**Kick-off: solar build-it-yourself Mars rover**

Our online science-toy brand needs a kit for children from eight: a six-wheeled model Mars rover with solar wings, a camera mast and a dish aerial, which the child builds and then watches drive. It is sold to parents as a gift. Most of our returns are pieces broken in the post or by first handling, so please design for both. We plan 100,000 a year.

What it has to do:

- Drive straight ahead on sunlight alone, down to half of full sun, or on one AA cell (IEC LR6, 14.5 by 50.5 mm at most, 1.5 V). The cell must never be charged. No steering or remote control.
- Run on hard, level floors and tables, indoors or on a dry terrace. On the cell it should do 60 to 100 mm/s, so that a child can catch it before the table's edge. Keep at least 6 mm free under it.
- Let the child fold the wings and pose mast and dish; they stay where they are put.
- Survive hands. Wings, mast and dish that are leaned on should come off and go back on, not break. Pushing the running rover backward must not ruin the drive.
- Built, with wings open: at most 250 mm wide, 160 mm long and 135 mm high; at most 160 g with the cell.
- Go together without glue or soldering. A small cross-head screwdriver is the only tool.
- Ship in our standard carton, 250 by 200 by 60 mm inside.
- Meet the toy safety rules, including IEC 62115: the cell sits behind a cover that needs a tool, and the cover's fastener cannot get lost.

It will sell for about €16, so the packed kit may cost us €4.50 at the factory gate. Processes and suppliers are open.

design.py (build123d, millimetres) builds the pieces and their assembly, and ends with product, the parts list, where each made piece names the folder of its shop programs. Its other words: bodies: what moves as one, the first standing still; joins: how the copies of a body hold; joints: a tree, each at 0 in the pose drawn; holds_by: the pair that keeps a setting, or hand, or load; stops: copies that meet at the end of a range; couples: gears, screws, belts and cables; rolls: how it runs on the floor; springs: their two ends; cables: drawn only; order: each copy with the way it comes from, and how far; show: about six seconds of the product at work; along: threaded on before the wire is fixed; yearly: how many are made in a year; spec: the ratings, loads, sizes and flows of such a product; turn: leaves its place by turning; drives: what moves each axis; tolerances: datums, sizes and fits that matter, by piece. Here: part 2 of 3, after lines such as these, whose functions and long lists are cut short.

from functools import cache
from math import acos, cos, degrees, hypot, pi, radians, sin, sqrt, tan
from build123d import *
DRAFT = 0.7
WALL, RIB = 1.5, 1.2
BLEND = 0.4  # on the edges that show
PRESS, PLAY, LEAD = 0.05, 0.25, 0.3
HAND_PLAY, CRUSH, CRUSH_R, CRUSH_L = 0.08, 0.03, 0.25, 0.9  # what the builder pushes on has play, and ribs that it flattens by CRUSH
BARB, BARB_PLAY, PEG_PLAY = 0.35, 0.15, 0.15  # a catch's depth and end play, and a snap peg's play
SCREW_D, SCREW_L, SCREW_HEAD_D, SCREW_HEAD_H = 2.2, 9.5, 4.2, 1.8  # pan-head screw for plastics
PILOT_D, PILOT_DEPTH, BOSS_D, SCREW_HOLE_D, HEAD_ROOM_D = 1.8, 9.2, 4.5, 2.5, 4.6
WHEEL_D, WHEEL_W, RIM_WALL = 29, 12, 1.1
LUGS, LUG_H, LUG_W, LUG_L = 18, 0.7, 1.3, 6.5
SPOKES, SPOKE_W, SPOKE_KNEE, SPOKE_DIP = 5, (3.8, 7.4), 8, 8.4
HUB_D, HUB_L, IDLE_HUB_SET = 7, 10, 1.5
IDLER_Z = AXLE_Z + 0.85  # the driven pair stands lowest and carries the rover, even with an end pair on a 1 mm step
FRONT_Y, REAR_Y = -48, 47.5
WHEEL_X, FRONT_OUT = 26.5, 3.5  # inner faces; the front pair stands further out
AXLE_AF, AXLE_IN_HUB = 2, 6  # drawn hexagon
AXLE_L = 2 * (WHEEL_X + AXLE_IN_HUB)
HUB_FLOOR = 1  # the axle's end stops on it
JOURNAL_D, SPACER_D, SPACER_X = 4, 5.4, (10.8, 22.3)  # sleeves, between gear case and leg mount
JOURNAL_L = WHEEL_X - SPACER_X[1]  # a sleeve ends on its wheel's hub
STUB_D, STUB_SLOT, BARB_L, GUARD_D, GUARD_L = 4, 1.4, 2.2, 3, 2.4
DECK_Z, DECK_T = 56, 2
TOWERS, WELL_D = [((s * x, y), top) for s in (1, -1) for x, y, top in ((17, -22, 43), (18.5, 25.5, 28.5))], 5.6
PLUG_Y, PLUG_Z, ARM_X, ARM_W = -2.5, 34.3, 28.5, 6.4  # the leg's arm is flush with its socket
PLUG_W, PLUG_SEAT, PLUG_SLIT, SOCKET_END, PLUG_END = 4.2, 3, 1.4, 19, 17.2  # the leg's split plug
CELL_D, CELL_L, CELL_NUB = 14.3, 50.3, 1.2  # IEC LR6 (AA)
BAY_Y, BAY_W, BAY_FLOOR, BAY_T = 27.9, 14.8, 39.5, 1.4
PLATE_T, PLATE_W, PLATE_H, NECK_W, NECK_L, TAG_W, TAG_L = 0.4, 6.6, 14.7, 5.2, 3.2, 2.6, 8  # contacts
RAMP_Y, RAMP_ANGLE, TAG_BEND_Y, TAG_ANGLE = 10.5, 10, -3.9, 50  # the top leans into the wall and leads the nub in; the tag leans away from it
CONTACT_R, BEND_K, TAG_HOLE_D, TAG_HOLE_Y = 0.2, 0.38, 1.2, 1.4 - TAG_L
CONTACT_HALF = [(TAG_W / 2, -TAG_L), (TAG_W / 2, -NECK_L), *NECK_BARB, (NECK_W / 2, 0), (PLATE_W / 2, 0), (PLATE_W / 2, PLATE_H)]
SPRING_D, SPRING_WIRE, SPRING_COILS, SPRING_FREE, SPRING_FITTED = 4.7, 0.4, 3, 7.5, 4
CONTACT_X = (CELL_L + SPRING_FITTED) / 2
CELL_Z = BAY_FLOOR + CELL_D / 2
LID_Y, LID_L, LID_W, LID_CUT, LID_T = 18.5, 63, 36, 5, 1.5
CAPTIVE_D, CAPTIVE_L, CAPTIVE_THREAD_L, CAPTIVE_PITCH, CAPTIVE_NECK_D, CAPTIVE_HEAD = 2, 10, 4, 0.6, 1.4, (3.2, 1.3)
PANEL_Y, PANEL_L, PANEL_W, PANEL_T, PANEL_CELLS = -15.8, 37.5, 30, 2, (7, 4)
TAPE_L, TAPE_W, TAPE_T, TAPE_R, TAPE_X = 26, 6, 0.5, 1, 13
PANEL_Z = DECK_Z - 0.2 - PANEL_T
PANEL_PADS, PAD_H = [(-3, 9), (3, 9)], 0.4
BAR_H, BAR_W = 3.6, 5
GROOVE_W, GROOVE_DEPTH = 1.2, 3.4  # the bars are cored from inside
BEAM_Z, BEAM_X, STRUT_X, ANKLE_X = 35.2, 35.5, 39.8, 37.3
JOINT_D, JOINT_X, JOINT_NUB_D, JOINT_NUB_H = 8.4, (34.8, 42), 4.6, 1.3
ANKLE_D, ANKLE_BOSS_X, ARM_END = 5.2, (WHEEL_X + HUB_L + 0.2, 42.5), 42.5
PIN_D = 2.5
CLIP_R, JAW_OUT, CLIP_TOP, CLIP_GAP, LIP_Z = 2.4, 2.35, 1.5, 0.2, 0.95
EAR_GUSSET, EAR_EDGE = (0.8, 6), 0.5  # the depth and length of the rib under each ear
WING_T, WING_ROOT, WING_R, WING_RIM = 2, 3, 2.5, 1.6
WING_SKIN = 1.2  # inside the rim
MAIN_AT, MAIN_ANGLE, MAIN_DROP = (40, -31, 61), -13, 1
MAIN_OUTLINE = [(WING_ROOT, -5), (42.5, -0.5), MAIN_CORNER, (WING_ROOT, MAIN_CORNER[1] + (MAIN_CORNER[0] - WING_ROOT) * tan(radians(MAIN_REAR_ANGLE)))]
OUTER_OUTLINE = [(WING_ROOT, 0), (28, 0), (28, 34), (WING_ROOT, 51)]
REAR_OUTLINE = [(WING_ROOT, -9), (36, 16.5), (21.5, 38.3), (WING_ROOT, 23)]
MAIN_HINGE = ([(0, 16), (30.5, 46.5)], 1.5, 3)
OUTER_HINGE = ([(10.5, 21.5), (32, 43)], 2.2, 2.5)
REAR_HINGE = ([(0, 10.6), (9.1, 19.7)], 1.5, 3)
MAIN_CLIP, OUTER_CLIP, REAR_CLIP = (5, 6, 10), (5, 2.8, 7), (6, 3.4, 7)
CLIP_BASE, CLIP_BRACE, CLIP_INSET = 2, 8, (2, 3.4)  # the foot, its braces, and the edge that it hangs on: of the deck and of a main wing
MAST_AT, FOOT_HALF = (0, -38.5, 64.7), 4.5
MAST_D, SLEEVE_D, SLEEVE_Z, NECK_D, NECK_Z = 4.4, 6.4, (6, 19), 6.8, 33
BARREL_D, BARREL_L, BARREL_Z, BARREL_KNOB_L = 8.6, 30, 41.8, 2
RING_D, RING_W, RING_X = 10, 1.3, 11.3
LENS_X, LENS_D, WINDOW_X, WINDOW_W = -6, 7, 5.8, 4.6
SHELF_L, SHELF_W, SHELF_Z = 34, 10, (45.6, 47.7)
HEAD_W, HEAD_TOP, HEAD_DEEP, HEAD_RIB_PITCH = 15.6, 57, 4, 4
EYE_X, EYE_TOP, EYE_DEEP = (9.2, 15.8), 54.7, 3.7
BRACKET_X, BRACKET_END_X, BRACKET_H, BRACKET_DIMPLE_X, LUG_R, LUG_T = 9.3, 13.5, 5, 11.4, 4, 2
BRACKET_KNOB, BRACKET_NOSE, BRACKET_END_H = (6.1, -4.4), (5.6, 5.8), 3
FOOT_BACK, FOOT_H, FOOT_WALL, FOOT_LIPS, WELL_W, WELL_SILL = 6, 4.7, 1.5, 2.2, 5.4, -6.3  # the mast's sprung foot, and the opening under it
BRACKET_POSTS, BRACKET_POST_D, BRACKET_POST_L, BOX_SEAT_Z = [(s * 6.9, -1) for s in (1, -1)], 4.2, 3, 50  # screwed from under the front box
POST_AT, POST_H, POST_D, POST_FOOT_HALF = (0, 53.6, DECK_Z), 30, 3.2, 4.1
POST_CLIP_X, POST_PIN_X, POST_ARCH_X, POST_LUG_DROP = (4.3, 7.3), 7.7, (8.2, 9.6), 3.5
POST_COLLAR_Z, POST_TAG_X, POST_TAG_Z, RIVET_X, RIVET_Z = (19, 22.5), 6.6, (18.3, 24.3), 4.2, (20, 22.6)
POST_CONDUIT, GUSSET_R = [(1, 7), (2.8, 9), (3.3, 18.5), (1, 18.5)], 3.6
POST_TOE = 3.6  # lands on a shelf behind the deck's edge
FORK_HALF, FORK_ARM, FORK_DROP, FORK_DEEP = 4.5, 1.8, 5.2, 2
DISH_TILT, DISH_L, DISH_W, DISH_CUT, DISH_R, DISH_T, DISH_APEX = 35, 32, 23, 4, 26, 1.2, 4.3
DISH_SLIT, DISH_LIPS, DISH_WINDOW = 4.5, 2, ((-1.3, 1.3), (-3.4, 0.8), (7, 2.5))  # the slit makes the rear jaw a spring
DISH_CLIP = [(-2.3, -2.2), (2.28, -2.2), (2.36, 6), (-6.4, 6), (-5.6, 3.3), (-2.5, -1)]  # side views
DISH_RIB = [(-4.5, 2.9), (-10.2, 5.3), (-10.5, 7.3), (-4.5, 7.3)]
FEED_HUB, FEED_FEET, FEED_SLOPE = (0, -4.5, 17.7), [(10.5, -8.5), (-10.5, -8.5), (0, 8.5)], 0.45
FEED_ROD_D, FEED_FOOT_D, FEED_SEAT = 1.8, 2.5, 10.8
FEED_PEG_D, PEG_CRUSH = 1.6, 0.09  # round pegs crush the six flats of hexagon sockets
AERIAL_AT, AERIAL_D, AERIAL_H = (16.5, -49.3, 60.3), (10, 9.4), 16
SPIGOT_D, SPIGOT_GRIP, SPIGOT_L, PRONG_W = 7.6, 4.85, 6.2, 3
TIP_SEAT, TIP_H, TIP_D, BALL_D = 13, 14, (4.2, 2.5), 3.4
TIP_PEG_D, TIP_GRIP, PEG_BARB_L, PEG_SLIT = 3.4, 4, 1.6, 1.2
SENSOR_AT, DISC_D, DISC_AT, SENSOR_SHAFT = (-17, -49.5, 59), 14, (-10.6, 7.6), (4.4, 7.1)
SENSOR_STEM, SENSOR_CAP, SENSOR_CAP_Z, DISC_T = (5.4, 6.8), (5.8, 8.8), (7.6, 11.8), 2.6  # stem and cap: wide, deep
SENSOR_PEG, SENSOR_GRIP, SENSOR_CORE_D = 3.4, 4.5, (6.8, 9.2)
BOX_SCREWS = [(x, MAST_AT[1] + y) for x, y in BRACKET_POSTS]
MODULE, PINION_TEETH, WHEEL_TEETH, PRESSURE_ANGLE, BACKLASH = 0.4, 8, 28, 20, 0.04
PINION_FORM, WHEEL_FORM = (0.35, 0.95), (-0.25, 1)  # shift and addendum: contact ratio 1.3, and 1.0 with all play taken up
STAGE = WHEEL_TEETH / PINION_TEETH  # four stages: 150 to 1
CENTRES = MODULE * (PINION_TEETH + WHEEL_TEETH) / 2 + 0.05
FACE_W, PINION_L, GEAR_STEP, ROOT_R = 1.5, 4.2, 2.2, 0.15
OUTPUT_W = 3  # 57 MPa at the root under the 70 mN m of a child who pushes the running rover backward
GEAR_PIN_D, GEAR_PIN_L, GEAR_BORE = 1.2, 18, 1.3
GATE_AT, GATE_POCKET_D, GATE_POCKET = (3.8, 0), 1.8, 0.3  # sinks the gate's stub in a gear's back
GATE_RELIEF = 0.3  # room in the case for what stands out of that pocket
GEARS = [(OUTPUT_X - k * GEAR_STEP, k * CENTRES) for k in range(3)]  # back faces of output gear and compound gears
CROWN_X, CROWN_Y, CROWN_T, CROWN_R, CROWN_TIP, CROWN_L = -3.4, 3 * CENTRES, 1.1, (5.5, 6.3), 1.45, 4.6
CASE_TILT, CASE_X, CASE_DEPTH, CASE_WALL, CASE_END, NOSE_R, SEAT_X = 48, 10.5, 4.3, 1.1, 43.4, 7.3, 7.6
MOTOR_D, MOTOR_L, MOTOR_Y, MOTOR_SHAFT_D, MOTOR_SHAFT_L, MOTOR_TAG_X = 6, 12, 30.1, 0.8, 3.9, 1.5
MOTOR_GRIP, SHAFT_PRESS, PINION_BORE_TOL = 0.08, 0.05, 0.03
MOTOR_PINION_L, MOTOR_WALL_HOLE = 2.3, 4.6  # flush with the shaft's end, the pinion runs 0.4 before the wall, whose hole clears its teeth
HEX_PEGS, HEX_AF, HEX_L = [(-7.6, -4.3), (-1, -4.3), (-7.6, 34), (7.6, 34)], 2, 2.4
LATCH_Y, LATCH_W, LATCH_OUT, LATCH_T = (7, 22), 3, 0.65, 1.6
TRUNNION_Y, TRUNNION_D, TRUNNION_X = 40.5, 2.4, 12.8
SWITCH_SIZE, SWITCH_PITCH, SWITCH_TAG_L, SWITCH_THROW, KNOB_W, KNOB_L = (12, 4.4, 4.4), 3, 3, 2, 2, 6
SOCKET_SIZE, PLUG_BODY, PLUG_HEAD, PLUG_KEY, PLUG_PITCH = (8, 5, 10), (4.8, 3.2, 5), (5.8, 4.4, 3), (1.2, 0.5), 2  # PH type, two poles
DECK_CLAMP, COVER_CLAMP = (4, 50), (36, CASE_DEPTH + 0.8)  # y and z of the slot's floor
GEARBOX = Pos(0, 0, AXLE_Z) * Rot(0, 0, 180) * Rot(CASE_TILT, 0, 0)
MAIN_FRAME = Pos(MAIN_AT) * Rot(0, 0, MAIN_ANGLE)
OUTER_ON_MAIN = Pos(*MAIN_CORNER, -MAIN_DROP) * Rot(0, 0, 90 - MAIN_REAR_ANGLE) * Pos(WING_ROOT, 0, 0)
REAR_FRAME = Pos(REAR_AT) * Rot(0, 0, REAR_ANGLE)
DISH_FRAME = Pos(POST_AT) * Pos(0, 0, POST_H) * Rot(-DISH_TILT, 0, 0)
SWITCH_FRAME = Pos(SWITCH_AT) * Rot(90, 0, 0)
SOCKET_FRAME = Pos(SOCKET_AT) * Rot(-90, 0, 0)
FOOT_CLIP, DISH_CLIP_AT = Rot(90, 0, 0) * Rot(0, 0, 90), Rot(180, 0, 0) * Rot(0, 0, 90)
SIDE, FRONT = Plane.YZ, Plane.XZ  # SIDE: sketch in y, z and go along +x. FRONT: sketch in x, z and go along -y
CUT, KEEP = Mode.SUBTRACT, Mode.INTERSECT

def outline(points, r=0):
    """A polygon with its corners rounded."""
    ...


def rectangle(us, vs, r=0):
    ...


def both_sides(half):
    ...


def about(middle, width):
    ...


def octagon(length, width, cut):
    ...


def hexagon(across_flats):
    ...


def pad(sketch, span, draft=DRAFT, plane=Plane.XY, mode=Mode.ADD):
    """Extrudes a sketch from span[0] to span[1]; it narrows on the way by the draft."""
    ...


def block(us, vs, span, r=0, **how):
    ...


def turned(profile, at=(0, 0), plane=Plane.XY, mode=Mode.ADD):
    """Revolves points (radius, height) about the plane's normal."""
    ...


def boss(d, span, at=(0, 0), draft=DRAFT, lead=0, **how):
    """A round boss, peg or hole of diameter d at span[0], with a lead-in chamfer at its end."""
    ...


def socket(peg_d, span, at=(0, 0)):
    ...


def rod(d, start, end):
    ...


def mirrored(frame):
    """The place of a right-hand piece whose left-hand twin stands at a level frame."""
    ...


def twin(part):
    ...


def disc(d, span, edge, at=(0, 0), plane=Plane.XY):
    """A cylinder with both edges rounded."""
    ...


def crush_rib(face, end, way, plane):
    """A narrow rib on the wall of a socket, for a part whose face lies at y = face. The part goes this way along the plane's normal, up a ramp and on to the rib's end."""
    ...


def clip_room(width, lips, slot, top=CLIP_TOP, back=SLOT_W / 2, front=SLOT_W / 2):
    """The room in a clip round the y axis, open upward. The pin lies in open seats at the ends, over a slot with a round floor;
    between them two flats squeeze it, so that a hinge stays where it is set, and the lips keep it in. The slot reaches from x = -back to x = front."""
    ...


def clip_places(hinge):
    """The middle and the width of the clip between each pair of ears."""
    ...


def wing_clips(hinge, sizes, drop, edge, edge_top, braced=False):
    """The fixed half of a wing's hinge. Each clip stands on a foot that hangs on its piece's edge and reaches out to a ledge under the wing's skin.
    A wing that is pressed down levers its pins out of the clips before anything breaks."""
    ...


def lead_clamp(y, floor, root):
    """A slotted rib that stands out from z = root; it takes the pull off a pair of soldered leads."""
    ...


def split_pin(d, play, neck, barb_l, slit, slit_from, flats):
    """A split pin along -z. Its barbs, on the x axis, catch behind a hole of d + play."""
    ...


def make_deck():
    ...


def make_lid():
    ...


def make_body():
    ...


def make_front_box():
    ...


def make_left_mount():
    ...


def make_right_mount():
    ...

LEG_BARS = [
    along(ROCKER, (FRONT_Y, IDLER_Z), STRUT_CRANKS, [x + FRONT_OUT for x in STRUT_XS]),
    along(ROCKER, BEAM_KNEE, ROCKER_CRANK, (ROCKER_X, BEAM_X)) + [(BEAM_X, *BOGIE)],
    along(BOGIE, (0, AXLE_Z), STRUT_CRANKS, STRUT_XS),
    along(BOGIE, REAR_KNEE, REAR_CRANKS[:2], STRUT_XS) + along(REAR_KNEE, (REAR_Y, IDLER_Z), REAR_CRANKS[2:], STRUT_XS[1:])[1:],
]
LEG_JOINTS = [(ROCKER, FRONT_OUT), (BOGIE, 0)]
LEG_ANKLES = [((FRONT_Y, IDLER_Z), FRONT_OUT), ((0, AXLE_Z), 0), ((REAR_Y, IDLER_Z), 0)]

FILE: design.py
def bar(points, section):
    """Lofts a section (across, along x) through the points. It is mitred where the bar turns, and cranks in an S where x changes."""
    flat = [Vector(0, y, z) for _, y, z in points]
    ways = [(b - a).normalized() for a, b in zip(flat, flat[1:])]
    wires = []
    for point, before, after in zip(points, ways[:1] + ways, ways + ways[-1:]):
        mitre = (before + after).normalized()
        across = Vector(1, 0, 0).cross(mitre) / mitre.dot(after)
        wires.append(Wire.make_polygon([Vector(point) + across * u + Vector(x, 0, 0) for u, x in section]))
    lengths = []
    for first, last, a, b in zip(wires, wires[1:], points, points[1:]):
        ease = lambda t: Pos((b[0] - a[0]) * (1 - cos(pi * t)) / 2, (b[1] - a[1]) * t, (b[2] - a[2]) * t)
        between = [first.moved(ease(k / 8)) for k in range(1, 8)] if a[0] != b[0] else []
        lengths.append(Solid.make_loft([first, *between, last], ruled=not between))
    return lengths[0].fuse(*lengths[1:])


@cache
def make_left_leg():
    half, top = BAR_H / 2, BAR_H / 2 - 0.1
    with BuildPart() as leg:
        for points in LEG_BARS:
            add(bar(points, both_sides([(half, 0), (top, BAR_W - 0.4), (top - 0.4, BAR_W)])))
        # mock rocker and bogie pivots
        for at, out in LEG_JOINTS:
            inner, outer = (x + out for x in JOINT_X)
            boss(JOINT_D, (inner, outer), at, lead=0.4, plane=SIDE)
            boss(JOINT_NUB_D, (outer, outer + JOINT_NUB_H), at, lead=LEAD, plane=SIDE)
            boss(JOINT_D - 2.4, (inner - 1, outer - WALL), at, plane=SIDE, mode=CUT)
            boss(2.4, (outer + JOINT_NUB_H, outer), at, plane=SIDE, mode=CUT)
        for points in LEG_BARS:  # the grooves run open into the pivots' pockets
            add(bar(points, both_sides([(GROOVE_W / 2 + 0.08, -1.2), (GROOVE_W / 2 - 0.04, GROOVE_DEPTH)])), mode=CUT)
        # arm, and its split plug; the barbs' ramps let go at a firm pull
        parting = BEAM_X + 0.3
        for end in (ARM_X, BEAM_X + BAR_W + LEAD):
            block(about(PLUG_Y, ARM_W), about(PLUG_Z, ARM_W), (parting, end), 0.6, plane=SIDE)
        with BuildPart():  # its rounded end stands over the beam
            block(about(PLUG_Y, ARM_W), (BEAM_Z - BAR_H / 2 + 0.2, PLUG_Z + ARM_W / 2), (parting, ARM_END), 0.6, plane=SIDE)
            pad(rectangle((ARM_X, ARM_END), about(PLUG_Y, ARM_W), 1.5), (0, DECK_Z), 0, mode=KEEP)
        block(about(PLUG_Y, PLUG_W), about(PLUG_Z, PLUG_W), (ARM_X, ARM_X - PLUG_SEAT), draft=0, plane=SIDE)
        block(about(PLUG_Y, PLUG_W), about(PLUG_Z, PLUG_W), (ARM_X - PLUG_SEAT, PLUG_END), plane=SIDE)
        edge = (PLUG_W + PEG_PLAY) / 2
        for side in (1, -1):
            barb = [(SOCKET_END + 0.25, edge - 0.3), (SOCKET_END - 0.05 - BARB, edge + BARB), (SOCKET_END - 0.7, edge + BARB), (PLUG_END, edge - 0.3)]
            pad(outline([(x, PLUG_Z + side * z) for x, z in barb]), about(-PLUG_Y, PLUG_W - 0.6), 0, FRONT)
        block(about(PLUG_Y, ARM_W), about(PLUG_Z, PLUG_SLIT + 0.2), (PLUG_END, ARM_X - PLUG_SEAT - 0.5), plane=SIDE, mode=CUT)
        boss(2.3, (PLUG_END, BEAM_X + BAR_W - 0.9), (PLUG_Y, PLUG_Z), 0.5, plane=SIDE, mode=CUT)  # cored
        # wheel bosses: snap pins at the ends, and a stub that stands clear in the driven wheel's hub
        for at, out in LEG_ANKLES:
            inner, outer = (x + out for x in ANKLE_BOSS_X)
            boss(ANKLE_D, (inner, outer), at, lead=0.4, plane=SIDE)
            boss(2.6, (outer, inner + 1.5), at, plane=SIDE, mode=CUT)
            if at[0]:
                stub = split_pin(STUB_D, PLAY, HUB_L - IDLE_HUB_SET + 0.4, BARB_L, STUB_SLOT, -0.8, 2.6)
                add(stub.moved(Pos(inner, *at) * SIDE.location))
            else:
                boss(GUARD_D, (inner, inner - GUARD_L), at, 0, LEAD, plane=SIDE)
    return leg.part


@cache
def make_right_leg():
    return twin(make_left_leg())


def wheel_web(hub_set, skin=0.0):
    """The dished web in section (radius, height); z = 0 is the wheel's inner face."""
    r = WHEEL_D / 2 - LUG_H - RIM_WALL
    inner = [(0, hub_set), (HUB_D / 2, hub_set), (SPOKE_KNEE, 3.5), (r, 0)]
    outer = [(r, WHEEL_W - 1.3 * skin), (SPOKE_KNEE, SPOKE_DIP - skin), (HUB_D / 2 + 0.6, HUB_L - 0.8 - skin), (HUB_D / 2, HUB_L - skin), (0, HUB_L - skin)]
    return inner, outer


def between_spokes(inset):
    """A window between two spokes, and the pocket inside a spoke (both about +x)."""
    r = WHEEL_D / 2 - LUG_H - RIM_WALL
    root, tip = (w / 2 for w in SPOKE_W)
    with BuildSketch() as spoke:
        Polygon((0, inset - root + 0.5), (r + 1, inset - tip), (r + 1, tip - inset), (0, root - 0.5 - inset), align=None)
    with BuildSketch() as sketch:
        Circle(r)
        Circle(HUB_D / 2 + 0.1, mode=CUT)
        if inset:
            add(spoke.sketch, mode=KEEP)
        else:
            with PolarLocations(0, SPOKES, 180 / SPOKES):
                add(spoke.sketch, mode=CUT)
    return sketch.faces().sort_by(Axis.X)[-1]


def wheel(hub_set):
    tread, middle = WHEEL_D / 2 - LUG_H, WHEEL_W / 2
    taper = middle * tan(radians(DRAFT))
    inner, outer = wheel_web(hub_set)
    with BuildPart() as part:
        turned([*inner, (tread - taper, 0), (tread, middle), (tread - taper, WHEEL_W), *outer])
        with PolarLocations(0, SPOKES):
            pad(between_spokes(0), (WHEEL_W, 0), mode=CUT)
        with BuildPart(mode=CUT):  # the spokes are channels, open to the inside
            with PolarLocations(0, SPOKES, 180 / SPOKES):
                pad(between_spokes(1.05), (0, WHEEL_W - 1))
            turned([(0, 0), (tread, 0), (tread, WHEEL_W - 1.5), *wheel_web(hub_set, 1.1)[1]], mode=KEEP)
        # two staggered rows of lugs
        for start, edge in ((0, 0.1), (180 / LUGS, WHEEL_W - 0.1)):
            with PolarLocations(0, LUGS, start):
                block((tread - 0.5, WHEEL_D / 2 + 0.005), about(0, LUG_W), (edge + (LUG_L if start == 0 else -LUG_L), edge), 0.3)
    return part.part


@cache
def make_idle_wheel():
    with BuildPart() as part:
        add(wheel(IDLE_HUB_SET))
        bore = (STUB_D + PLAY) / 2
        turned([(0, 0), (bore, 0), (bore, IDLE_HUB_SET), (bore + 0.07, HUB_L - 0.4), (bore + 0.4, HUB_L), (0, HUB_L)], mode=CUT)
    return part.part


@cache
def make_driven_wheel():
    with BuildPart() as part:
        add(wheel(0))
        # a blind hexagon carries the torque, and three crush ribs at its floor keep the wheel on
        pad(hexagon(AXLE_AF + HAND_PLAY), (0, AXLE_IN_HUB), 0, mode=CUT)
        turned([(0, 0), (1.5, 0), (0.9, 0.6), (0, 0.6)], mode=CUT)
        for turn in (0, 120, 240):
            crush_rib(AXLE_AF / 2, AXLE_IN_HUB, 1, Plane.XY.rotated((0, 0, turn)))
        boss(STUB_D + PLAY, (HUB_L, AXLE_IN_HUB + HUB_FLOOR), draft=0, mode=CUT)
    return part.part


# ======== Wings
def wing(corners, hinge, drop):
    """A rimmed plate whose top lies by drop under the hinge line, with pins between round ears."""
    knuckles, ear, ear_r = hinge
    top, bottom = -drop, -drop - WING_T
    with BuildPart() as part:
        plan = outline(corners, WING_R)
        pad(plan, (bottom, top), 0)
        fillet(part.edges().filter_by(Plane.XY), 0.7)
        pad(offset(plan, -WING_RIM, mode=Mode.PRIVATE), (bottom, top - WING_SKIN), 0, mode=CUT)
        with BuildSketch(mode=Mode.PRIVATE) as cheek:
            deep, long = EAR_GUSSET
            Polygon((0, bottom + 0.05), (WING_ROOT, bottom - deep), (WING_ROOT + long, top - WING_SKIN + 0.1), (WING_ROOT + long, top - 0.05), (0, top - 0.05), align=None)
        for y in sorted({round(y, 2) for start, end in knuckles for y in (start, end - ear)}):
            disc(2 * ear_r, (-y, -y - ear), EAR_EDGE, plane=FRONT)
            pad(cheek.sketch, (-y - 0.05, -y - ear + 0.05), 0, FRONT)
        for start, end in knuckles:
            rod(PIN_D, (0, start + ear / 2, 0), (0, end - ear / 2, 0))
    return part.part


@cache
def make_left_main_wing():
    with BuildPart() as part:
        add(wing(MAIN_OUTLINE, MAIN_HINGE, MAIN_DROP))
        for y, width in clip_places(OUTER_HINGE):  # room for the inner jaws to spring
            block((-CLIP_INSET[1], 0), about(y, width + 0.6), (1, -2 * WING_T), draft=0, plane=Plane(OUTER_ON_MAIN), mode=CUT)
        add(wing_clips(OUTER_HINGE, OUTER_CLIP, 0, -CLIP_INSET[1], -WING_SKIN / 2, braced=True).moved(OUTER_ON_MAIN))
    return part.part


@cache
def make_left_outer_wing():
    return wing(OUTER_OUTLINE, OUTER_HINGE, 0)


@cache
def make_left_rear_wing():
    return wing(REAR_OUTLINE, REAR_HINGE, 0)


@cache
def make_right_main_wing():
    return twin(make_left_main_wing())


@cache
def make_right_outer_wing():
    return twin(make_left_outer_wing())


@cache
def make_right_rear_wing():
    return twin(make_left_rear_wing())


# ======== Mast, dish and ornaments
def both_ways(sketch, deep, draft=DRAFT, edge=0):
    """Extrudes a front view to both sides of the parting plane y = 0, and rounds its front edge."""
    with BuildPart() as part:
        for end in (deep, -deep):
            pad(sketch, (0, end), draft, FRONT)
        if edge:
            fillet(part.edges().group_by(Axis.Y)[0], edge)
    add(part.part)


@cache
def make_bracket():
    """Built round the mast's pivot."""
    base = DECK_Z - MAST_AT[2]
    top, inner = base + BRACKET_H, FOOT_HALF + CLIP_GAP
    with BuildPart() as bracket:
        block(about(0, 2 * BRACKET_X), about(0, 2 * LUG_R + 0.2), (base, top), 0.5)
        block(about(0, 2 * BRACKET_END_X), about(0, 4.2), (base, base + BRACKET_END_H), 0.5)
        block(about(0, BRACKET_NOSE[0]), (-BRACKET_NOSE[1], 0), (base, top - 0.05), 0.5)
        for side in (1, -1):
            knob = (side * BRACKET_KNOB[0], BRACKET_KNOB[1])
            boss(4, (base, base + 2.3), knob, lead=0.2)
            boss(2.4, (base, top - 1.3), knob, 0)
            with Locations((*knob, top - 1.3)):
                Sphere(1.18)
            with BuildPart() as lug:
                with BuildSketch(SIDE.offset(side * (inner + LUG_T / 2))):
                    Circle(LUG_R - 0.15)
                    Polygon(*both_sides([(LUG_R - 0.05, top - 0.5), (LUG_R - 0.15, 0)]), align=None)
                extrude(amount=LUG_T, both=True)
                block(about(side * (inner + LUG_T / 2), LUG_T), about(0, 3 * LUG_R), (top - 0.5, LUG_R), mode=KEEP)
                fillet([edge for edge in lug.edges() if edge.center().Z > top and abs(edge.tangent_at().X) < 0.5], BLEND)
            boss(1.4, (base + BRACKET_END_H, base + BRACKET_END_H - 0.7), (side * BRACKET_DIMPLE_X, 0), mode=CUT)
            block((side * (inner + 1.4), side * (BRACKET_X - 1.3)), (1.5, LUG_R - 1), (base, top - 1.3), mode=CUT)  # cored
        for at in BRACKET_POSTS:
            boss(BRACKET_POST_D, (base, base - BRACKET_POST_L), at, 0, LEAD)
            boss(PILOT_D, (base - BRACKET_POST_L, top - 1), at, 0.6, mode=CUT)
        block(about(0, 2 * inner + 0.3), about(0, WELL_W), (base, 0), draft=0.5, mode=CUT)
        block(about(0, 2 * inner - 0.04), (0, 2 * LUG_R), (top + 0.5, WELL_SILL), draft=0.5, mode=CUT)  # the foot's back swings through here
        rod(PIN_D, (-inner - 1, 0, 0), (inner + 1, 0, 0))
    return bracket.part


@cache
def make_mast():
    """Mast and camera head are one moulding, built round the pivot."""
    end, taper = BARREL_L / 2, FOOT_BACK * tan(radians(DRAFT))
    with BuildPart() as mast:
        # foot: a U-spring that opens to the front; a knock from either side only folds the mast
        with BuildSketch(SIDE) as foot:
            side_view = [(-CLIP_R, FOOT_H / 2 - 0.03), (0, FOOT_H / 2), (FOOT_BACK, FOOT_H / 2 - taper)]
            add(outline(side_view + [(y, -z) for y, z in reversed(side_view)]))
            corners = foot.vertices().group_by(Axis.X)
            fillet(corners[0], 1.2)
            fillet(corners[-1], 1)
        extrude(amount=FOOT_HALF, both=True)
        pad(outline(both_sides([(FOOT_HALF - taper, -FOOT_BACK), (FOOT_HALF, 0), (FOOT_HALF - taper, FOOT_BACK)])), (-FOOT_H, FOOT_H), 0, mode=KEEP)
        boss(MAST_D, (1.5, BARREL_Z), draft=0)
        add(clip_room(2 * FOOT_HALF, FOOT_LIPS, FOOT_BACK - FOOT_WALL, CLIP_R).moved(FOOT_CLIP), mode=CUT)
        low, high = SLEEVE_Z
        turned([(0, low), (SLEEVE_D / 2 - 0.4, low), (SLEEVE_D / 2, low + 0.4), (SLEEVE_D / 2, high - 0.4), (SLEEVE_D / 2 - 0.4, high), (0, high)])
        pad(hexagon(NECK_D * cos(pi / 6)), (NECK_Z, BARREL_Z), 0)
        # barrel with its rings, end knob and conduit
        disc(BARREL_D, (-end, end), 2 * BLEND, (0, BARREL_Z), SIDE)
        for x in (-RING_X, 0, RING_X):
            disc(RING_D, about(x, RING_W), BLEND, (0, BARREL_Z), SIDE)
        boss(5, (-end, -end - BARREL_KNOB_L), (0, BARREL_Z), 0, LEAD, plane=SIDE)
        under = BARREL_Z - BARREL_D / 2 - 1.3
        with BuildSketch(mode=Mode.PRIVATE) as conduit:
            Polygon((0, under), (end + 2, under), (end + 2, BARREL_Z + 0.5), (0, BARREL_Z + 0.5), align=None)
            fillet(conduit.vertices().group_by(Axis.X)[-1].sort_by(Axis.Y)[0], 3)
        both_ways(conduit.sketch, 0.9, edge=BLEND)
        boss(LENS_D, (0, 5.2), (LENS_X, BARREL_Z), lead=0.2, plane=FRONT)
        boss(LENS_D - 2, (5.2, 4.3), (LENS_X, BARREL_Z), plane=FRONT, mode=CUT)
        block(about(WINDOW_X, WINDOW_W), about(BARREL_Z, WINDOW_W), (5, 3.3), plane=FRONT, mode=CUT)
        # shelf, and the three blocks on it; they are open to the rear
        both_ways(rectangle(about(0, SHELF_L), SHELF_Z, 0.5), SHELF_W / 2, edge=0.3)
        foot, half = SHELF_Z[1] - 1, HEAD_W / 2
        head = lambda inset: outline(both_sides([(half - inset, foot + 0.9 * inset), (half - inset, HEAD_TOP - 1.8 - inset / 2), (half - 1.8 - inset / 2, HEAD_TOP - inset)]), 0.9 - inset / 2)
        both_ways(head(0), HEAD_DEEP, edge=0.5)
        pad(head(RIB), (-HEAD_DEEP, HEAD_DEEP - RIB), plane=FRONT, mode=CUT)
        for x in (-HEAD_RIB_PITCH, 0, HEAD_RIB_PITCH):
            with BuildPart() as rib:
                block(about(x, 1.9), (foot, HEAD_TOP - 4), (HEAD_DEEP - 0.1, HEAD_DEEP + 0.9), 0.6, draft=8, plane=FRONT)
                fillet(rib.edges().group_by(Axis.Y)[0], LEAD)
        for side in (1, -1):
            left, right = sorted(side * x for x in EYE_X)
            both_ways(rectangle((left, right), (foot, EYE_TOP), 0.9), EYE_DEEP, edge=0.5)
            block((left + 1.1, right - 1.1), (SHELF_Z[1] + 0.1, EYE_TOP - 1.1), (-EYE_DEEP, EYE_DEEP - RIB), plane=FRONT, mode=CUT)
        # barrel, neck and sleeve are cored from behind
        for xs in ((-end + RIB, -RING_X - 0.8), (-RING_X + 0.8, -0.8), (0.8, RING_X - 0.8), (RING_X + 0.8, end - RIB)):
            block(xs, about(BARREL_Z, 5.2), (-RING_D / 2, 2), 0.5, plane=FRONT, mode=CUT)
        for zs in ((low + RIB, high - RIB), (NECK_Z + RIB, BARREL_Z - 3.8)):
            block(about(0, 3), zs, (-SLEEVE_D, 1.3), 0.5, plane=FRONT, mode=CUT)
    return mast.part


@cache
def make_post():
    """Built round its foot pivot."""
    with BuildPart() as post:
        for side in (1, -1):
            boss(2 * CLIP_R, (side * 0.6, side * POST_FOOT_HALF), draft=0, lead=LEAD, plane=SIDE)
            boss(PIN_D, (0, side * POST_PIN_X), draft=0, lead=LEAD, plane=SIDE)
        block((-POST_TOE, 0), (-CLIP_R, -0.2), about(0, 7), draft=0, plane=SIDE)  # toe that stops the post upright
        with BuildSketch(mode=Mode.PRIVATE) as gusset:
            with Locations((0, 1)):
                Circle(GUSSET_R)
                Rectangle(8, 4, align=(Align.CENTER, Align.MIN), mode=KEEP)
        both_ways(gusset.sketch, 1, 0, BLEND)
        fork = POST_H - FORK_DROP
        boss(POST_D, (1, fork + 0.5), draft=0)
        # collar, tag with two rivets, and the conduit under it
        disc(POST_D + 1, POST_COLLAR_Z, BLEND)
        both_ways(rectangle((0, POST_TAG_X), POST_TAG_Z, 1.2), 1.1, 0, BLEND)
        for z in RIVET_Z:
            boss(1.5, (0, 1.7), (RIVET_X, z), 0, LEAD, plane=FRONT)
        both_ways(outline(POST_CONDUIT), 0.6, 0)
        # fork with the dish's pin
        with BuildPart():
            both_ways(rectangle(about(0, 2 * FORK_HALF), (fork, POST_H + 4), 1.8), FORK_DEEP, 0, BLEND)
            block(about(0, 2 * (FORK_HALF - FORK_ARM)), (fork + 1.5, POST_H + 6), (-3, 3), 0.6, draft=0, plane=FRONT, mode=CUT)
            with BuildSketch(SIDE):
                with Locations((0, POST_H)):
                    Circle(FORK_DEEP + 0.01)
                    Rectangle(2 * FORK_DEEP + 0.02, 2 * FORK_DROP, align=(Align.CENTER, Align.MAX))
            extrude(amount=FORK_HALF + 1, both=True, mode=KEEP)
        rod(PIN_D, (-FORK_HALF + 1, 0, POST_H), (FORK_HALF - 1, 0, POST_H))
    return post.part


def bowl(r):
    """A ball that lies in the dish."""
    return Solid.make_sphere(r).rotate(Axis.X, 90).rotate(Axis.Y, -90).moved(Pos(0, 0, DISH_APEX + DISH_R))


def dish_window():
    with BuildPart() as window:
        block(*DISH_WINDOW, 0.5)
    return window.part


@cache
def make_dish():
    """Built round its pivot, looking along +z."""
    half = FORK_HALF - FORK_ARM - CLIP_GAP
    with BuildPart() as dish:
        add(bowl(DISH_R))
        pad(outline(octagon(DISH_L, DISH_W, DISH_CUT)), (0, DISH_R), 0, mode=KEEP)
        # clip on its back, with a rib that runs up to the front edge
        with BuildPart():
            pad(outline(DISH_CLIP), (-half, half), 0, SIDE)
            block((-half, half), (-8, 8), (6, -2.2), mode=KEEP)
        with BuildPart() as rib:
            pad(outline(DISH_RIB), about(0, 1.4), 0, SIDE)
            fillet(rib.edges().filter_by(Plane.YZ), BLEND)
        # only the rear jaw springs, so it is thinner; the stiff jaw's seat reaches to the pin's axis and stops it squarely
        add(clip_room(2 * half, DISH_LIPS, DISH_SLIT, -DISH_CLIP[0][1], back=PIN_D / 2, front=0).moved(DISH_CLIP_AT), mode=CUT)
        add(bowl(DISH_R - DISH_T), mode=CUT)
        add(dish_window(), mode=CUT)
        for x, y in FEED_FEET:
            floor = DISH_APEX + DISH_R - sqrt(DISH_R**2 - x * x - y * y) + 0.8
            with BuildPart():
                boss(FEED_PEG_D + 2, (floor - 2, FEED_SEAT), (x, y))
                add(bowl(DISH_R - 0.3), mode=KEEP)
            socket(FEED_PEG_D, (FEED_SEAT, FEED_SEAT - 1.5), (x, y))
    return dish.part


@cache
def make_feed():
    """The tripod over the dish, in the dish's frame."""
    hub_x, hub_y, hub_z = FEED_HUB
    with BuildPart() as feed:
        boss(3.4, (hub_z - 0.7, hub_z + 1.1), (hub_x, hub_y), lead=0.5)
        turned([(0, hub_z - 0.7), (1.7, hub_z - 0.7), (1.7, hub_z - 2.2), (0.9, hub_z - 2.8), (0.8, hub_z - 4.4), (0, hub_z - 4.4)], (hub_x, hub_y))
        for x, y in FEED_FEET:
            knee = hub_z - FEED_SLOPE * hypot(x - hub_x, y - hub_y)
            rod(FEED_ROD_D, FEED_HUB, (x, y, knee))
            boss(FEED_FOOT_D, (FEED_SEAT, knee + 1.2), (x, y), 0, 0.6)
            boss(FEED_PEG_D + PEG_CRUSH, (FEED_SEAT, FEED_SEAT - 1.4), (x, y), 0, 0.2)
    return feed.part


@cache
def make_aerial_base():
    foot, top, catch = AERIAL_D[0] / 2, AERIAL_D[1] / 2, -SPIGOT_GRIP - BARB_PLAY
    with BuildPart() as base:
        turned([(0, 0), (foot, 0), (top, AERIAL_H), (0, AERIAL_H)])
        boss(SPIGOT_D, (0, -SPIGOT_L), lead=LEAD)
        with BuildPart():  # the spigot is split into four prongs, two of them barbed
            barb = SPIGOT_D / 2 + BARB
            turned([(0, catch), (barb, catch), (barb, catch - 0.3), (SPIGOT_D / 2 - 0.1, -SPIGOT_L), (0, -SPIGOT_L)])
            block(about(0, 2 * SPIGOT_D), about(0, PRONG_W + 1), (0, -SPIGOT_L), draft=0, mode=KEEP)
        with PolarLocations(0, 4):
            block((PRONG_W / 2, SPIGOT_D), (PRONG_W / 2, SPIGOT_D), (-SPIGOT_L, 0), mode=CUT)
        boss(AERIAL_D[1] - 2, (AERIAL_H, TIP_SEAT), mode=CUT)
        boss(SPIGOT_D - 2.2, (-SPIGOT_L, TIP_SEAT - TIP_GRIP), mode=CUT)
        boss(TIP_PEG_D + PEG_PLAY + 0.1, (TIP_SEAT, TIP_SEAT - TIP_GRIP), mode=CUT)
    return base.part


@cache
def make_aerial_tip():
    with BuildPart() as tip:
        turned([(0, 0), (TIP_D[0] / 2, 0), (TIP_D[1] / 2, TIP_H - 1), (0, TIP_H - 1)])
        with Locations((0, 0, TIP_H)):
            Sphere(BALL_D / 2)
        block(about(0, PEG_SLIT), about(0, 2 * TIP_D[0]), (0, WALL), draft=0, mode=CUT)
        add(split_pin(TIP_PEG_D, PEG_PLAY, TIP_GRIP + BARB_PLAY, PEG_BARB_L, PEG_SLIT, 0, 2))
    return tip.part

@cache
def make_sensor():
    """Built round the top of its socket."""
    with BuildPart() as sensor:
        both_ways(rectangle(about(0, SENSOR_STEM[0]), (0, SENSOR_CAP_Z[0] + 1.4), 0.3), SENSOR_STEM[1] / 2)
        both_ways(rectangle(about(0, SENSOR_CAP[0]), SENSOR_CAP_Z, 0.8), SENSOR_CAP[1] / 2, edge=0.5)
        half, catch, barb = SENSOR_PEG / 2, -SENSOR_GRIP - BARB_PLAY, (SENSOR_PEG + PEG_PLAY) / 2 + BARB
        for side in (1, -1):  # the split square peg keeps the sensor looking ahead
            prong = [(PEG_SLIT / 2, 0.5), (half, 0.5), (half, catch), (barb, catch), (barb, catch - 0.4), (half - 0.15, catch - PEG_BARB_L), (PEG_SLIT / 2, catch - PEG_BARB_L)]
            pad(outline([(side * x, z) for x, z in prong]), (-half, half), 0, FRONT)
        boss(4, (DISC_AT[0] + DISC_D / 2 - 1, SENSOR_SHAFT[0]), (0, SENSOR_SHAFT[1]), 0, LEAD, plane=SIDE)
        boss(DISC_D, (0, DISC_T), DISC_AT, 0, 0.2, plane=FRONT)
        block(about(0, SENSOR_STEM[0] - 2 * RIB), (RIB, SENSOR_CAP_Z[1] - RIB), (-SENSOR_CAP[1] / 2, SENSOR_STEM[1] / 2 - RIB), plane=FRONT, mode=CUT)  # cored from behind
        boss(DISC_D - 3, (0, DISC_T / 2), DISC_AT, 0, plane=FRONT, mode=CUT)
    return sensor.part


# ======== Gearbox
def half_tooth(teeth, shift, r):
    """Half the angle that an involute tooth fills at radius r."""
    alpha = radians(PRESSURE_ANGLE)
    base = MODULE * teeth / 2 * cos(alpha)
    there = acos(min(base / r, 1))
    return (pi / 2 + 2 * shift * tan(alpha) - BACKLASH / 2 / MODULE) / teeth + tan(alpha) - alpha - tan(there) + there


@cache
def spur(teeth):
    """Pinions are shifted out and have a tooth on the y axis; wheels are shifted in and have a gap there."""
    pinion = teeth == PINION_TEETH
    (shift, addendum), pitch = PINION_FORM if pinion else WHEEL_FORM, MODULE * teeth / 2
    root, tip = pitch + MODULE * (shift - 1.25), pitch + MODULE * (shift + addendum)
    base = pitch * cos(radians(PRESSURE_ANGLE))
    spot = lambda r, angle: (r * cos(angle), r * sin(angle))
    edges = []
    for k in range(teeth):
        middle = pi / 2 + 2 * pi * (k + (0 if pinion else 0.5)) / teeth
        flank = lambda r, side: spot(r, middle + side * half_tooth(teeth, shift, r))
        for side in (-1, 1):
            edges += [Edge.make_line(flank(root, side), flank(base, side)), Edge.make_three_point_arc(*(flank(r, side) for r in (base, (base + tip) / 2, tip)))]
        edges.append(Edge.make_three_point_arc(flank(tip, -1), spot(tip, middle), flank(tip, 1)))
        edges.append(Edge.make_line(flank(root, 1), spot(root, middle + 2 * pi / teeth - half_tooth(teeth, shift, root))))
    face = Face(Wire.combine(edges)[0])
    face = face.fillet_2d(ROOT_R, [v for v in face.vertices() if hypot(v.X, v.Y) < root + 0.01])
    return face if face.normal_at().Z > 0 else -face


@cache
def make_pinion():
    with BuildPart() as gear:
        pad(spur(PINION_TEETH), (0, MOTOR_PINION_L), 0)
        bore = (MOTOR_SHAFT_D - SHAFT_PRESS) / 2
        turned([(0, 0), (bore + 0.15, 0), (bore, LEAD), (bore, MOTOR_PINION_L), (0, MOTOR_PINION_L)], mode=CUT)
    return gear.part


@cache
def make_crown_gear():
    root = -CROWN_X - CROWN_T  # under the motor's axis
    sections = []
    for r in CROWN_R:  # at each radius the tooth is the rack that runs with the pinion there
        rolls = r / STAGE
        lean = tan(acos(MODULE * PINION_TEETH / 2 * cos(radians(PRESSURE_ANGLE)) / rolls))
        half = pi * r / WHEEL_TEETH - rolls * half_tooth(PINION_TEETH, PINION_FORM[0], rolls) - 1.5 * BACKLASH
        foot, tip = min(half + (root - rolls) * lean, 0.55), half + (CROWN_TIP - rolls) * lean
        sections.append(outline(both_sides([(foot, CROWN_T), (tip, -CROWN_X - CROWN_TIP)])).moved(Plane.YZ.offset(r).location))
    with BuildPart() as gear:
        boss(2 * CROWN_R[1] + 0.2, (0, CROWN_T), draft=0)
        tooth = loft(sections, ruled=True, mode=Mode.PRIVATE)
        with PolarLocations(0, WHEEL_TEETH, 180 / WHEEL_TEETH):
            add(tooth)
        pad(spur(PINION_TEETH), (CROWN_T, CROWN_L), 0)
        boss(GEAR_BORE, (0, 10), draft=0, mode=CUT)
    return gear.part


@cache
def make_compound_gear():
    with BuildPart() as gear:
        pad(spur(WHEEL_TEETH), (0, FACE_W), 0)
        pad(spur(PINION_TEETH), (FACE_W, FACE_W + PINION_L), 0)
        boss(GEAR_BORE, (0, FACE_W + PINION_L), draft=0, mode=CUT)
        boss(GATE_POCKET_D, (0, GATE_POCKET), GATE_AT, 30, mode=CUT)
    return gear.part


@cache
def make_output_gear():
    with BuildPart() as gear:
        pad(spur(WHEEL_TEETH), (0, OUTPUT_W), 0)
        pad(hexagon(AXLE_AF - PRESS), (0, OUTPUT_W), 0, mode=CUT)
        turned([(0, 0), (1.4, 0), (0.9, 0.5), (0, 0.5)], mode=CUT)
        boss(GATE_POCKET_D, (0, GATE_POCKET), GATE_AT, 30, mode=CUT)
    return gear.part


@cache
def make_sleeve():
    """A spacer with a journal at each end, alike both ways round; it grips the axle at its middle.
    It is pressed on by a cup as deep as a wheel's hub, until that meets the axle's end: so no wheel can drive it further in."""
    shoulder = (SPACER_X[1] - SPACER_X[0]) / 2
    end = shoulder + JOURNAL_L
    with BuildPart() as sleeve:
        for side in (1, -1):
            boss(SPACER_D, (0, side * shoulder))
            boss(JOURNAL_D, (side * shoulder, side * end), draft=0, lead=LEAD)
        pad(hexagon(AXLE_AF - PRESS), (-end, end), 0, mode=CUT)
        for side in (1, -1):
            pad(hexagon(AXLE_AF + 0.12), (side * end, side * 1.5), 0.55, mode=CUT)
    return sleeve.part


@cache
def make_axle():
    with BuildPart() as axle:
        pad(hexagon(AXLE_AF), about(0, AXLE_L), 0)
        end, r = AXLE_L / 2, AXLE_AF / 2
        turned([(0, -end), (r - 0.15, -end), (r + 0.35, 0.5 - end), (r + 0.35, end - 0.5), (r - 0.15, end), (0, end)], mode=KEEP)
    return axle.part


# wells in which the gears run: middle and width along x, place along y, radius
WELLS = [(x + w / 2, w + GEAR_STEP - FACE_W, y, NOSE_R - CASE_WALL) for (x, y), w in zip(GEARS, (OUTPUT_W, FACE_W, FACE_W))]
WELLS += [((CROWN_X - CROWN_TIP + 0.1) / 2, -CROWN_X - CROWN_TIP + 0.5, CROWN_Y, CROWN_R[1] + 0.5)]
# a spur gear's well steps back where its gate goes round, so that the stub meets no edge; the gear's rim runs on the well's wall
RELIEFS = [(x - GATE_RELIEF, width, y, GATE_AT[0] + GATE_POCKET_D / 2) for x, width, y, _ in WELLS[:-1]]


def case_half():
    """What the gear case and its cover share, below the split."""
    floor = CASE_WALL - CASE_DEPTH
    motor_end = MOTOR_Y + MOTOR_L

    def shell(inset):
        with BuildPart() as part:
            if inset:
                block(about(0, 2 * (CASE_X - inset)), (-NOSE_R - 1, CASE_END - inset), (0, floor), 0.5)
            else:
                block(about(0, 2 * CASE_X + 0.1), (-NOSE_R - 1, CASE_END + 0.05), (-CASE_DEPTH, 0), 1)
            with BuildSketch(SIDE):
                Circle(NOSE_R - inset - 0.02)
                Rectangle(2 * CASE_END, 2 * NOSE_R - 2 * inset - 0.04, align=(Align.MIN, Align.CENTER))
            extrude(amount=CASE_X + 1, both=True, mode=KEEP)
            for x, width, y, r in WELLS + RELIEFS:
                half, r = width / 2 + CASE_WALL - inset, r + CASE_WALL - inset
                turned([(0, x - half - 0.1), (r, x - half), (r, x + half), (0, x + half + 0.1)], (y, 0), SIDE)
            block(about(0, 3 * CASE_X), (-2 * NOSE_R, 2 * CASE_END), (0, 2 * NOSE_R), draft=0, mode=CUT)
        return part.part

    with BuildPart() as half:
        add(shell(0))
        add(shell(CASE_WALL), mode=CUT)
        for side in (1, -1):
            for _, _, y, _ in WELLS[1:]:
                block((side * SEAT_X, side * (CASE_X - 0.5)), about(y, 3.6), (floor - 0.3, 0), draft=0)
        block((-SEAT_X, CROWN_X - 0.1), about(CROWN_Y, 3.6), (floor - 0.3, 0), draft=0)  # takes the crown gear's thrust at its hub
        for x, y in HEX_PEGS:
            with BuildPart():
                block((x - 2.1 * x / abs(x), x + 2.4 * x / abs(x)), about(y - 0.4, 4.6), (floor - 0.3, 0), 0.8, draft=0)
                add(shell(0.5), mode=KEEP)
        for _, _, y, _ in WELLS[1:]:
            boss(GEAR_PIN_D + 0.03, about(0, GEAR_PIN_L + 0.4), (y, 0), 0, plane=SIDE, mode=CUT)
        boss(JOURNAL_D + 0.15, about(0, 3 * CASE_X), draft=0, plane=SIDE, mode=CUT)
        # the motor lies in two saddles between a front wall and the end wall
        for y in (MOTOR_Y - RIB / 2, MOTOR_Y + 2.2, motor_end - 2.4):
            block(about(0, MOTOR_D + 2.6), about(y, RIB), (floor - 0.3, 0), draft=0)
        with BuildSketch(FRONT.offset(-MOTOR_Y)):  # the saddles' arms squeeze it from the sides
            Circle(MOTOR_D / 2 + 0.02)
            Rectangle(MOTOR_D - MOTOR_GRIP, 2 * MOTOR_D, mode=KEEP)
        extrude(amount=-MOTOR_L, mode=CUT)
        boss(MOTOR_WALL_HOLE, (RIB - MOTOR_Y, -MOTOR_Y), draft=0, plane=FRONT, mode=CUT)
        block(about(0, 2 * MOTOR_TAG_X + 1.8), (motor_end, CASE_END + 1), (0, -1), draft=0, mode=CUT)
    return half.part


@cache
def make_gear_case():
    with BuildPart() as case:
        add(case_half())
        with Locations(*HEX_PEGS):
            pad(hexagon(HEX_AF), (0, -HEX_L - 0.3), 0, mode=CUT)
        for side in (1, -1):
            for y in LATCH_Y:
                barb = [(side * (CASE_X - 0.5), -CASE_DEPTH), (side * (CASE_X + LATCH_OUT), -CASE_DEPTH), (side * (CASE_X + LATCH_OUT), 0.4 - CASE_DEPTH), (side * (CASE_X - 0.5), -0.5)]
                pad(outline(barb), about(-y, LATCH_W), 0, FRONT)
            boss(TRUNNION_D, (side * (CASE_X - 2.5), side * TRUNNION_X), (TRUNNION_Y, -CASE_DEPTH), 0, LEAD, plane=SIDE)
        block(about(0, 5), about(MOTOR_Y + MOTOR_L / 2 - 0.1, 4), (-CASE_DEPTH, -2), draft=0, mode=CUT)  # air to the motor
    return case.part


@cache
def make_gear_cover():
    with BuildPart() as cover:
        add(mirror(case_half(), Plane.XY, mode=Mode.PRIVATE))
        with Locations(*HEX_PEGS):
            pad(hexagon(HEX_AF - 0.08), (0, 0.5 - HEX_L), 0)
            pad(hexagon(HEX_AF - 0.08), (0.5 - HEX_L, -HEX_L), 25)
            boss(2, (CASE_DEPTH, RIB), mode=CUT)
        add(lead_clamp(*COVER_CLAMP, CASE_DEPTH))
        for side in (1, -1):  # four loops snap over the case's barbs
            for y in LATCH_Y:
                inner, outer, catch = side * (CASE_X + 0.2), side * (CASE_X + LATCH_T), -CASE_DEPTH - BARB_PLAY
                with BuildPart():
                    block((inner, outer), about(y, LATCH_W + 3.8), (CASE_DEPTH, catch - RIB))
                    block((side * (CASE_X - 0.5), outer), about(y, LATCH_W + 3.8), (CASE_DEPTH, 0))
                    block((side * (CASE_X - 1), side * (CASE_X + 2)), about(y, LATCH_W + 1.2), (CASE_DEPTH, catch), draft=3, mode=CUT)
    return cover.part


# ======== Electrics and bought parts
def contact_bend(y, angle):
    """A bend of the contact about its line y, toward +z for a positive angle: where it starts and ends in the flat, its axis, and its turn."""
    way = 1 if y > 0 else -1
    allowance = radians(abs(angle)) * PLATE_T * (1 + BEND_K)
    start = y - way * allowance / 2
    axis = Axis((0, start, 2 * PLATE_T if angle > 0 else -PLATE_T), (way * angle, 0, 0))
    return start, start + way * allowance, axis, abs(angle)


def after_bend(y, angle):
    """Takes what lies beyond a bend from the flat to its place."""
    start, end, axis, turn = contact_bend(y, angle)
    return Pos(axis.position) * Rot(axis.direction.X * turn, 0, 0) * Pos(-axis.position) * Pos(0, start - end, 0)


@cache
def make_contact():
    """The plate lies in x and y, with its back toward +z; y = 0 stands on the bay's floor."""
    with BuildSketch() as blank:
        add(outline(both_sides(CONTACT_HALF), CONTACT_R))
        with Locations((0, TAG_HOLE_Y)):
            Circle(TAG_HOLE_D / 2, mode=CUT)
    bends = [(TAG_BEND_Y, -TAG_ANGLE, TAG_W, -TAG_L), (RAMP_Y, RAMP_ANGLE, PLATE_W, PLATE_H)]
    between = lambda ys: blank.sketch & rectangle(about(0, 2 * PLATE_W), ys)
    with BuildPart() as contact:
        pad(between([contact_bend(y, angle)[0] for y, angle, *_ in bends]), (0, PLATE_T), 0)
        for y, angle, width, tip in bends:
            start, end, axis, turn = contact_bend(y, angle)
            revolve(rectangle(about(0, width), (0, PLATE_T)).moved(FRONT.offset(-start).location), axis, turn)
            pad(between((end, 2 * tip)), (0, PLATE_T), 0, Plane(after_bend(y, angle)))
    return contact.part


@cache
def make_spring():
    with BuildPart() as spring:
        turned([(SPRING_D / 2 - SPRING_WIRE, 0), (SPRING_D / 2, 0), (SPRING_D / 2, SPRING_FITTED), (SPRING_D / 2 - SPRING_WIRE, SPRING_FITTED)])
    return spring.part


@cache
def make_tape():
    with BuildPart() as tape:
        block(about(0, TAPE_W), about(0, TAPE_L), (0, TAPE_T), TAPE_R, draft=0)
    return tape.part


def make_solar_cell():
    length, width = (size - 3.5 for size in (PANEL_L, PANEL_W))
    columns, rows = PANEL_CELLS
    with BuildPart() as panel:
        block(about(0, PANEL_L), about(0, PANEL_W), (0, PANEL_T - 0.5), draft=0)
        block(about(0, PANEL_L), about(0, PANEL_W), (PANEL_T - 0.5, PANEL_T - 0.1), draft=70)
        with GridLocations(length / columns, width / rows, columns, rows):
            pad(outline(octagon(length / columns - 0.25, width / rows - 0.25, 0.6)), (PANEL_T - 0.1, PANEL_T), 0)
        for at in PANEL_PADS:
            boss(2.4, (0, -PAD_H), at, 0)
    return panel.part


def make_cell():
    r, shoulder = CELL_D / 2, CELL_L - CELL_NUB
    with BuildPart() as cell:
        turned([(0, 0), (r - 0.4, 0), (r, 0.5), (r, shoulder - 0.5), (r - 0.4, shoulder), (2.55, shoulder), (2.55, CELL_L), (0, CELL_L)])
    return cell.part


def make_motor():
    """The can stands behind z = 0, with two solder tags on its back."""
    with BuildPart() as motor:
        boss(MOTOR_D, (0, -MOTOR_L), draft=0, lead=0.2)
        boss(MOTOR_SHAFT_D + 0.04, (0, 2 - MOTOR_L), draft=0, mode=CUT)
        for side in (1, -1):
            block(about(side * MOTOR_TAG_X, 1), about(0, 0.3), (-MOTOR_L, -MOTOR_L - 1.4), draft=0)
    return motor.part


def make_motor_shaft():
    with BuildPart() as shaft:
        boss(MOTOR_SHAFT_D, (2.1 - MOTOR_L, MOTOR_SHAFT_L), draft=0, lead=0.1)
    return shaft.part


def make_switch():
    length, width, height = SWITCH_SIZE
    with BuildPart() as switch:
        block(about(0, length), about(0, width), (0, height), draft=0)
        block(about(0, 5 + 2 * SWITCH_THROW), about(0, 3.2), (0.4, 2.4), draft=0, mode=CUT)
        block(about(0, KNOB_W + 2 * SWITCH_THROW + 0.2), about(0, KNOB_W + 0.2), (0, 0.4), draft=0, mode=CUT)
        for x in (-SWITCH_PITCH, 0, SWITCH_PITCH):
            block(about(x, 0.8), about(0, 0.4), (height, height + SWITCH_TAG_L), draft=0)
    return switch.part


def make_switch_knob():
    with BuildPart() as knob:
        block(about(0, 5), about(0, 3.1), (0.45, 2.35), draft=0)
        block(about(0, KNOB_W), about(0, KNOB_W), (0.45, -KNOB_L), draft=0)
    return knob.part


def plug_nose(play):
    """The plug's nose and its key, which lets it in only one way round."""
    width, height, length = PLUG_BODY
    with BuildPart() as nose:
        block(about(0, width + play), about(0, height + play), (0, length + max(play, 0)), draft=0)
        block(about(0, PLUG_KEY[0] + 2 * abs(play)), (0, height / 2 + PLUG_KEY[1] + abs(play)), (0, length + max(play, 0)), draft=0)
    return nose.part


def make_socket():
    """Its mouth lies at z = 0, and its leads leave at the back; the contacts are not drawn."""
    width, height, length = SOCKET_SIZE
    with BuildPart() as part:
        block(about(0, width), about(0, height), (0, length), draft=0)
        add(plug_nose(-0.04), mode=CUT)
        block(about(0, PLUG_BODY[0] + 0.8), about(0, PLUG_BODY[1] + 0.8), (0, 0.5), draft=40, mode=CUT)
    return part.part


def make_plug():
    width, height, length = PLUG_HEAD
    with BuildPart() as part:
        block(about(0, width), about(0, height), (0, -length), 0.4, draft=0)
        add(plug_nose(0))
    return part.part


def make_gear_pin():
    with BuildPart() as pin:
        boss(GEAR_PIN_D, (0, GEAR_PIN_L), draft=0)
        chamfer(pin.edges().filter_by(GeomType.CIRCLE), GEAR_PIN_D / 10)
    return pin.part


def make_screw():
    r, head = SCREW_D / 2, SCREW_HEAD_D / 2
    with BuildPart() as screw:
        turned([(0, -SCREW_L), (0.2, -SCREW_L), (r, 1.76 - SCREW_L), (r, 0), (head, 0), (head, 1.06), (1.4, SCREW_HEAD_H), (0, SCREW_HEAD_H)])
        for size in ((2.2, 0.5), (0.5, 2.2)):
            block(about(0, size[0]), about(0, size[1]), (SCREW_HEAD_H, 0.8), draft=0, mode=CUT)
    return screw.part


def make_captive_screw():
    r, neck, head, high = CAPTIVE_D / 2, CAPTIVE_NECK_D / 2, CAPTIVE_HEAD[0] / 2, CAPTIVE_HEAD[1]
    shoulder = CAPTIVE_THREAD_L - CAPTIVE_L
    with BuildPart() as screw:
        turned([(0, -CAPTIVE_L), (neck, -CAPTIVE_L), (r, 0.5 - CAPTIVE_L), (r, shoulder), (neck, shoulder), (neck, 0), (head, 0), (head, high - 0.5), (head - 0.5, high), (0, high)])
        for size in ((1.9, 0.45), (0.45, 1.9)):
            block(about(0, size[0]), about(0, size[1]), (high, 0.4), draft=0, mode=CUT)
    return screw.part


def on_shaft(x, y):
    """The place of a gear whose own z runs along the gearbox's x."""
    return GEARBOX * Pos(x, y, 0) * Rot(0, 90, 0)


def wheel_at(side, y):
    x = WHEEL_X + (FRONT_OUT if y == FRONT_Y else 0)
    if y:
        return Pos(side * x, y, IDLER_Z) * Rot(0, side * 90, 0)
    return on_shaft(-side * x, 0) * Rot(0, 180 if side > 0 else 0, 0)


def contact_at(side):
    return Pos(side * CONTACT_X, BAY_Y, BAY_FLOOR) * Rot(0, side * 90, 0) * Rot(0, 0, side * 90)


if __name__ == "__main__":
    motor_at = GEARBOX * Pos(0, MOTOR_Y, 0) * Rot(90, 0, 0)
    screw, gear_pin = make_screw(), make_gear_pin()
    assembly = Compound(children=[
        Pos() * make_body(),  # Body-1
        Pos() * make_deck(),  # Deck-1
        Pos(0, LID_Y, 0) * make_lid(),  # Battery lid-1
        Pos() * make_front_box(),  # Front box-1
        Pos() * make_left_mount(),  # Left leg mount-1
        Pos() * make_right_mount(),  # Right leg mount-1
        Pos() * make_left_leg(),  # Left leg frame-1
        Pos() * make_right_leg(),  # Right leg frame-1
        *[wheel_at(side, y) * make_idle_wheel() for side in (1, -1) for y in (FRONT_Y, REAR_Y)],  # Idle wheel
        *[wheel_at(side, 0) * make_driven_wheel() for side in (1, -1)],  # Driven wheel
        MAIN_FRAME * make_left_main_wing(),  # Left main wing-1
        MAIN_FRAME * OUTER_ON_MAIN * make_left_outer_wing(),  # Left outer wing-1
        REAR_FRAME * make_left_rear_wing(),  # Left rear wing-1
        mirrored(MAIN_FRAME) * make_right_main_wing(),  # Right main wing-1
        mirrored(MAIN_FRAME * OUTER_ON_MAIN) * make_right_outer_wing(),  # Right outer wing-1
        mirrored(REAR_FRAME) * make_right_rear_wing(),  # Right rear wing-1
        Pos(MAST_AT) * make_bracket(),  # Mast bracket-1
        Pos(MAST_AT) * make_mast(),  # Mast-1
        Pos(POST_AT) * make_post(),  # Dish post-1
        DISH_FRAME * make_dish(),  # Dish-1
        DISH_FRAME * make_feed(),  # Dish feed-1
        Pos(AERIAL_AT) * make_aerial_base(),  # Aerial base-1
        Pos(AERIAL_AT) * Pos(0, 0, TIP_SEAT) * make_aerial_tip(),  # Aerial tip-1
        Pos(SENSOR_AT) * make_sensor(),  # Mock sensor-1
        GEARBOX * make_gear_case(),  # Gear case-1
        GEARBOX * make_gear_cover(),  # Gear cover-1
        motor_at * make_motor(),  # Motor-1
        motor_at * make_motor_shaft(),  # Motor shaft-1
        motor_at * Pos(0, 0, MOTOR_SHAFT_L - MOTOR_PINION_L) * make_pinion(),  # Pinion-1
        on_shaft(CROWN_X, CROWN_Y) * make_crown_gear(),  # Crown gear-1
        *[on_shaft(*at) * make_compound_gear() for at in GEARS[1:]],  # Compound gear
        on_shaft(*GEARS[0]) * make_output_gear(),  # Output gear-1
        *[on_shaft(-GEAR_PIN_L / 2, k * CENTRES) * gear_pin for k in (1, 2, 3)],  # Gear pin
        on_shaft(0, 0) * make_axle(),  # Axle-1
        *[on_shaft(side * sum(SPACER_X) / 2, 0) * make_sleeve() for side in (1, -1)],  # Sleeve
        SWITCH_FRAME * make_switch(),  # Switch-1
        SWITCH_FRAME * make_switch_knob(),  # Switch knob-1
        SOCKET_FRAME * make_socket(),  # Socket-1
        SOCKET_FRAME * make_plug(),  # Motor plug-1
        *[contact_at(side) * make_contact() for side in (1, -1)],  # Battery contact
        Pos(-CONTACT_X, BAY_Y, CELL_Z) * Rot(0, 90, 0) * make_spring(),  # Contact spring-1
        Pos(SPRING_FITTED - CONTACT_X, BAY_Y, CELL_Z) * Rot(0, 90, 0) * make_cell(),  # AA cell-1
        *[Pos(side * TAPE_X, PANEL_Y, PANEL_Z - TAPE_T) * make_tape() for side in (1, -1)],  # Foam tape
        Pos(0, PANEL_Y, PANEL_Z) * make_solar_cell(),  # Solar cell-1
        *[Pos(*at, top - WALL) * Rot(180, 0, 0) * screw for at, top in TOWERS],  # Screw
        Pos(*BOX_SCREWS[0], BOX_SEAT_Z) * Rot(180, 0, 0) * screw,  # Screw-5
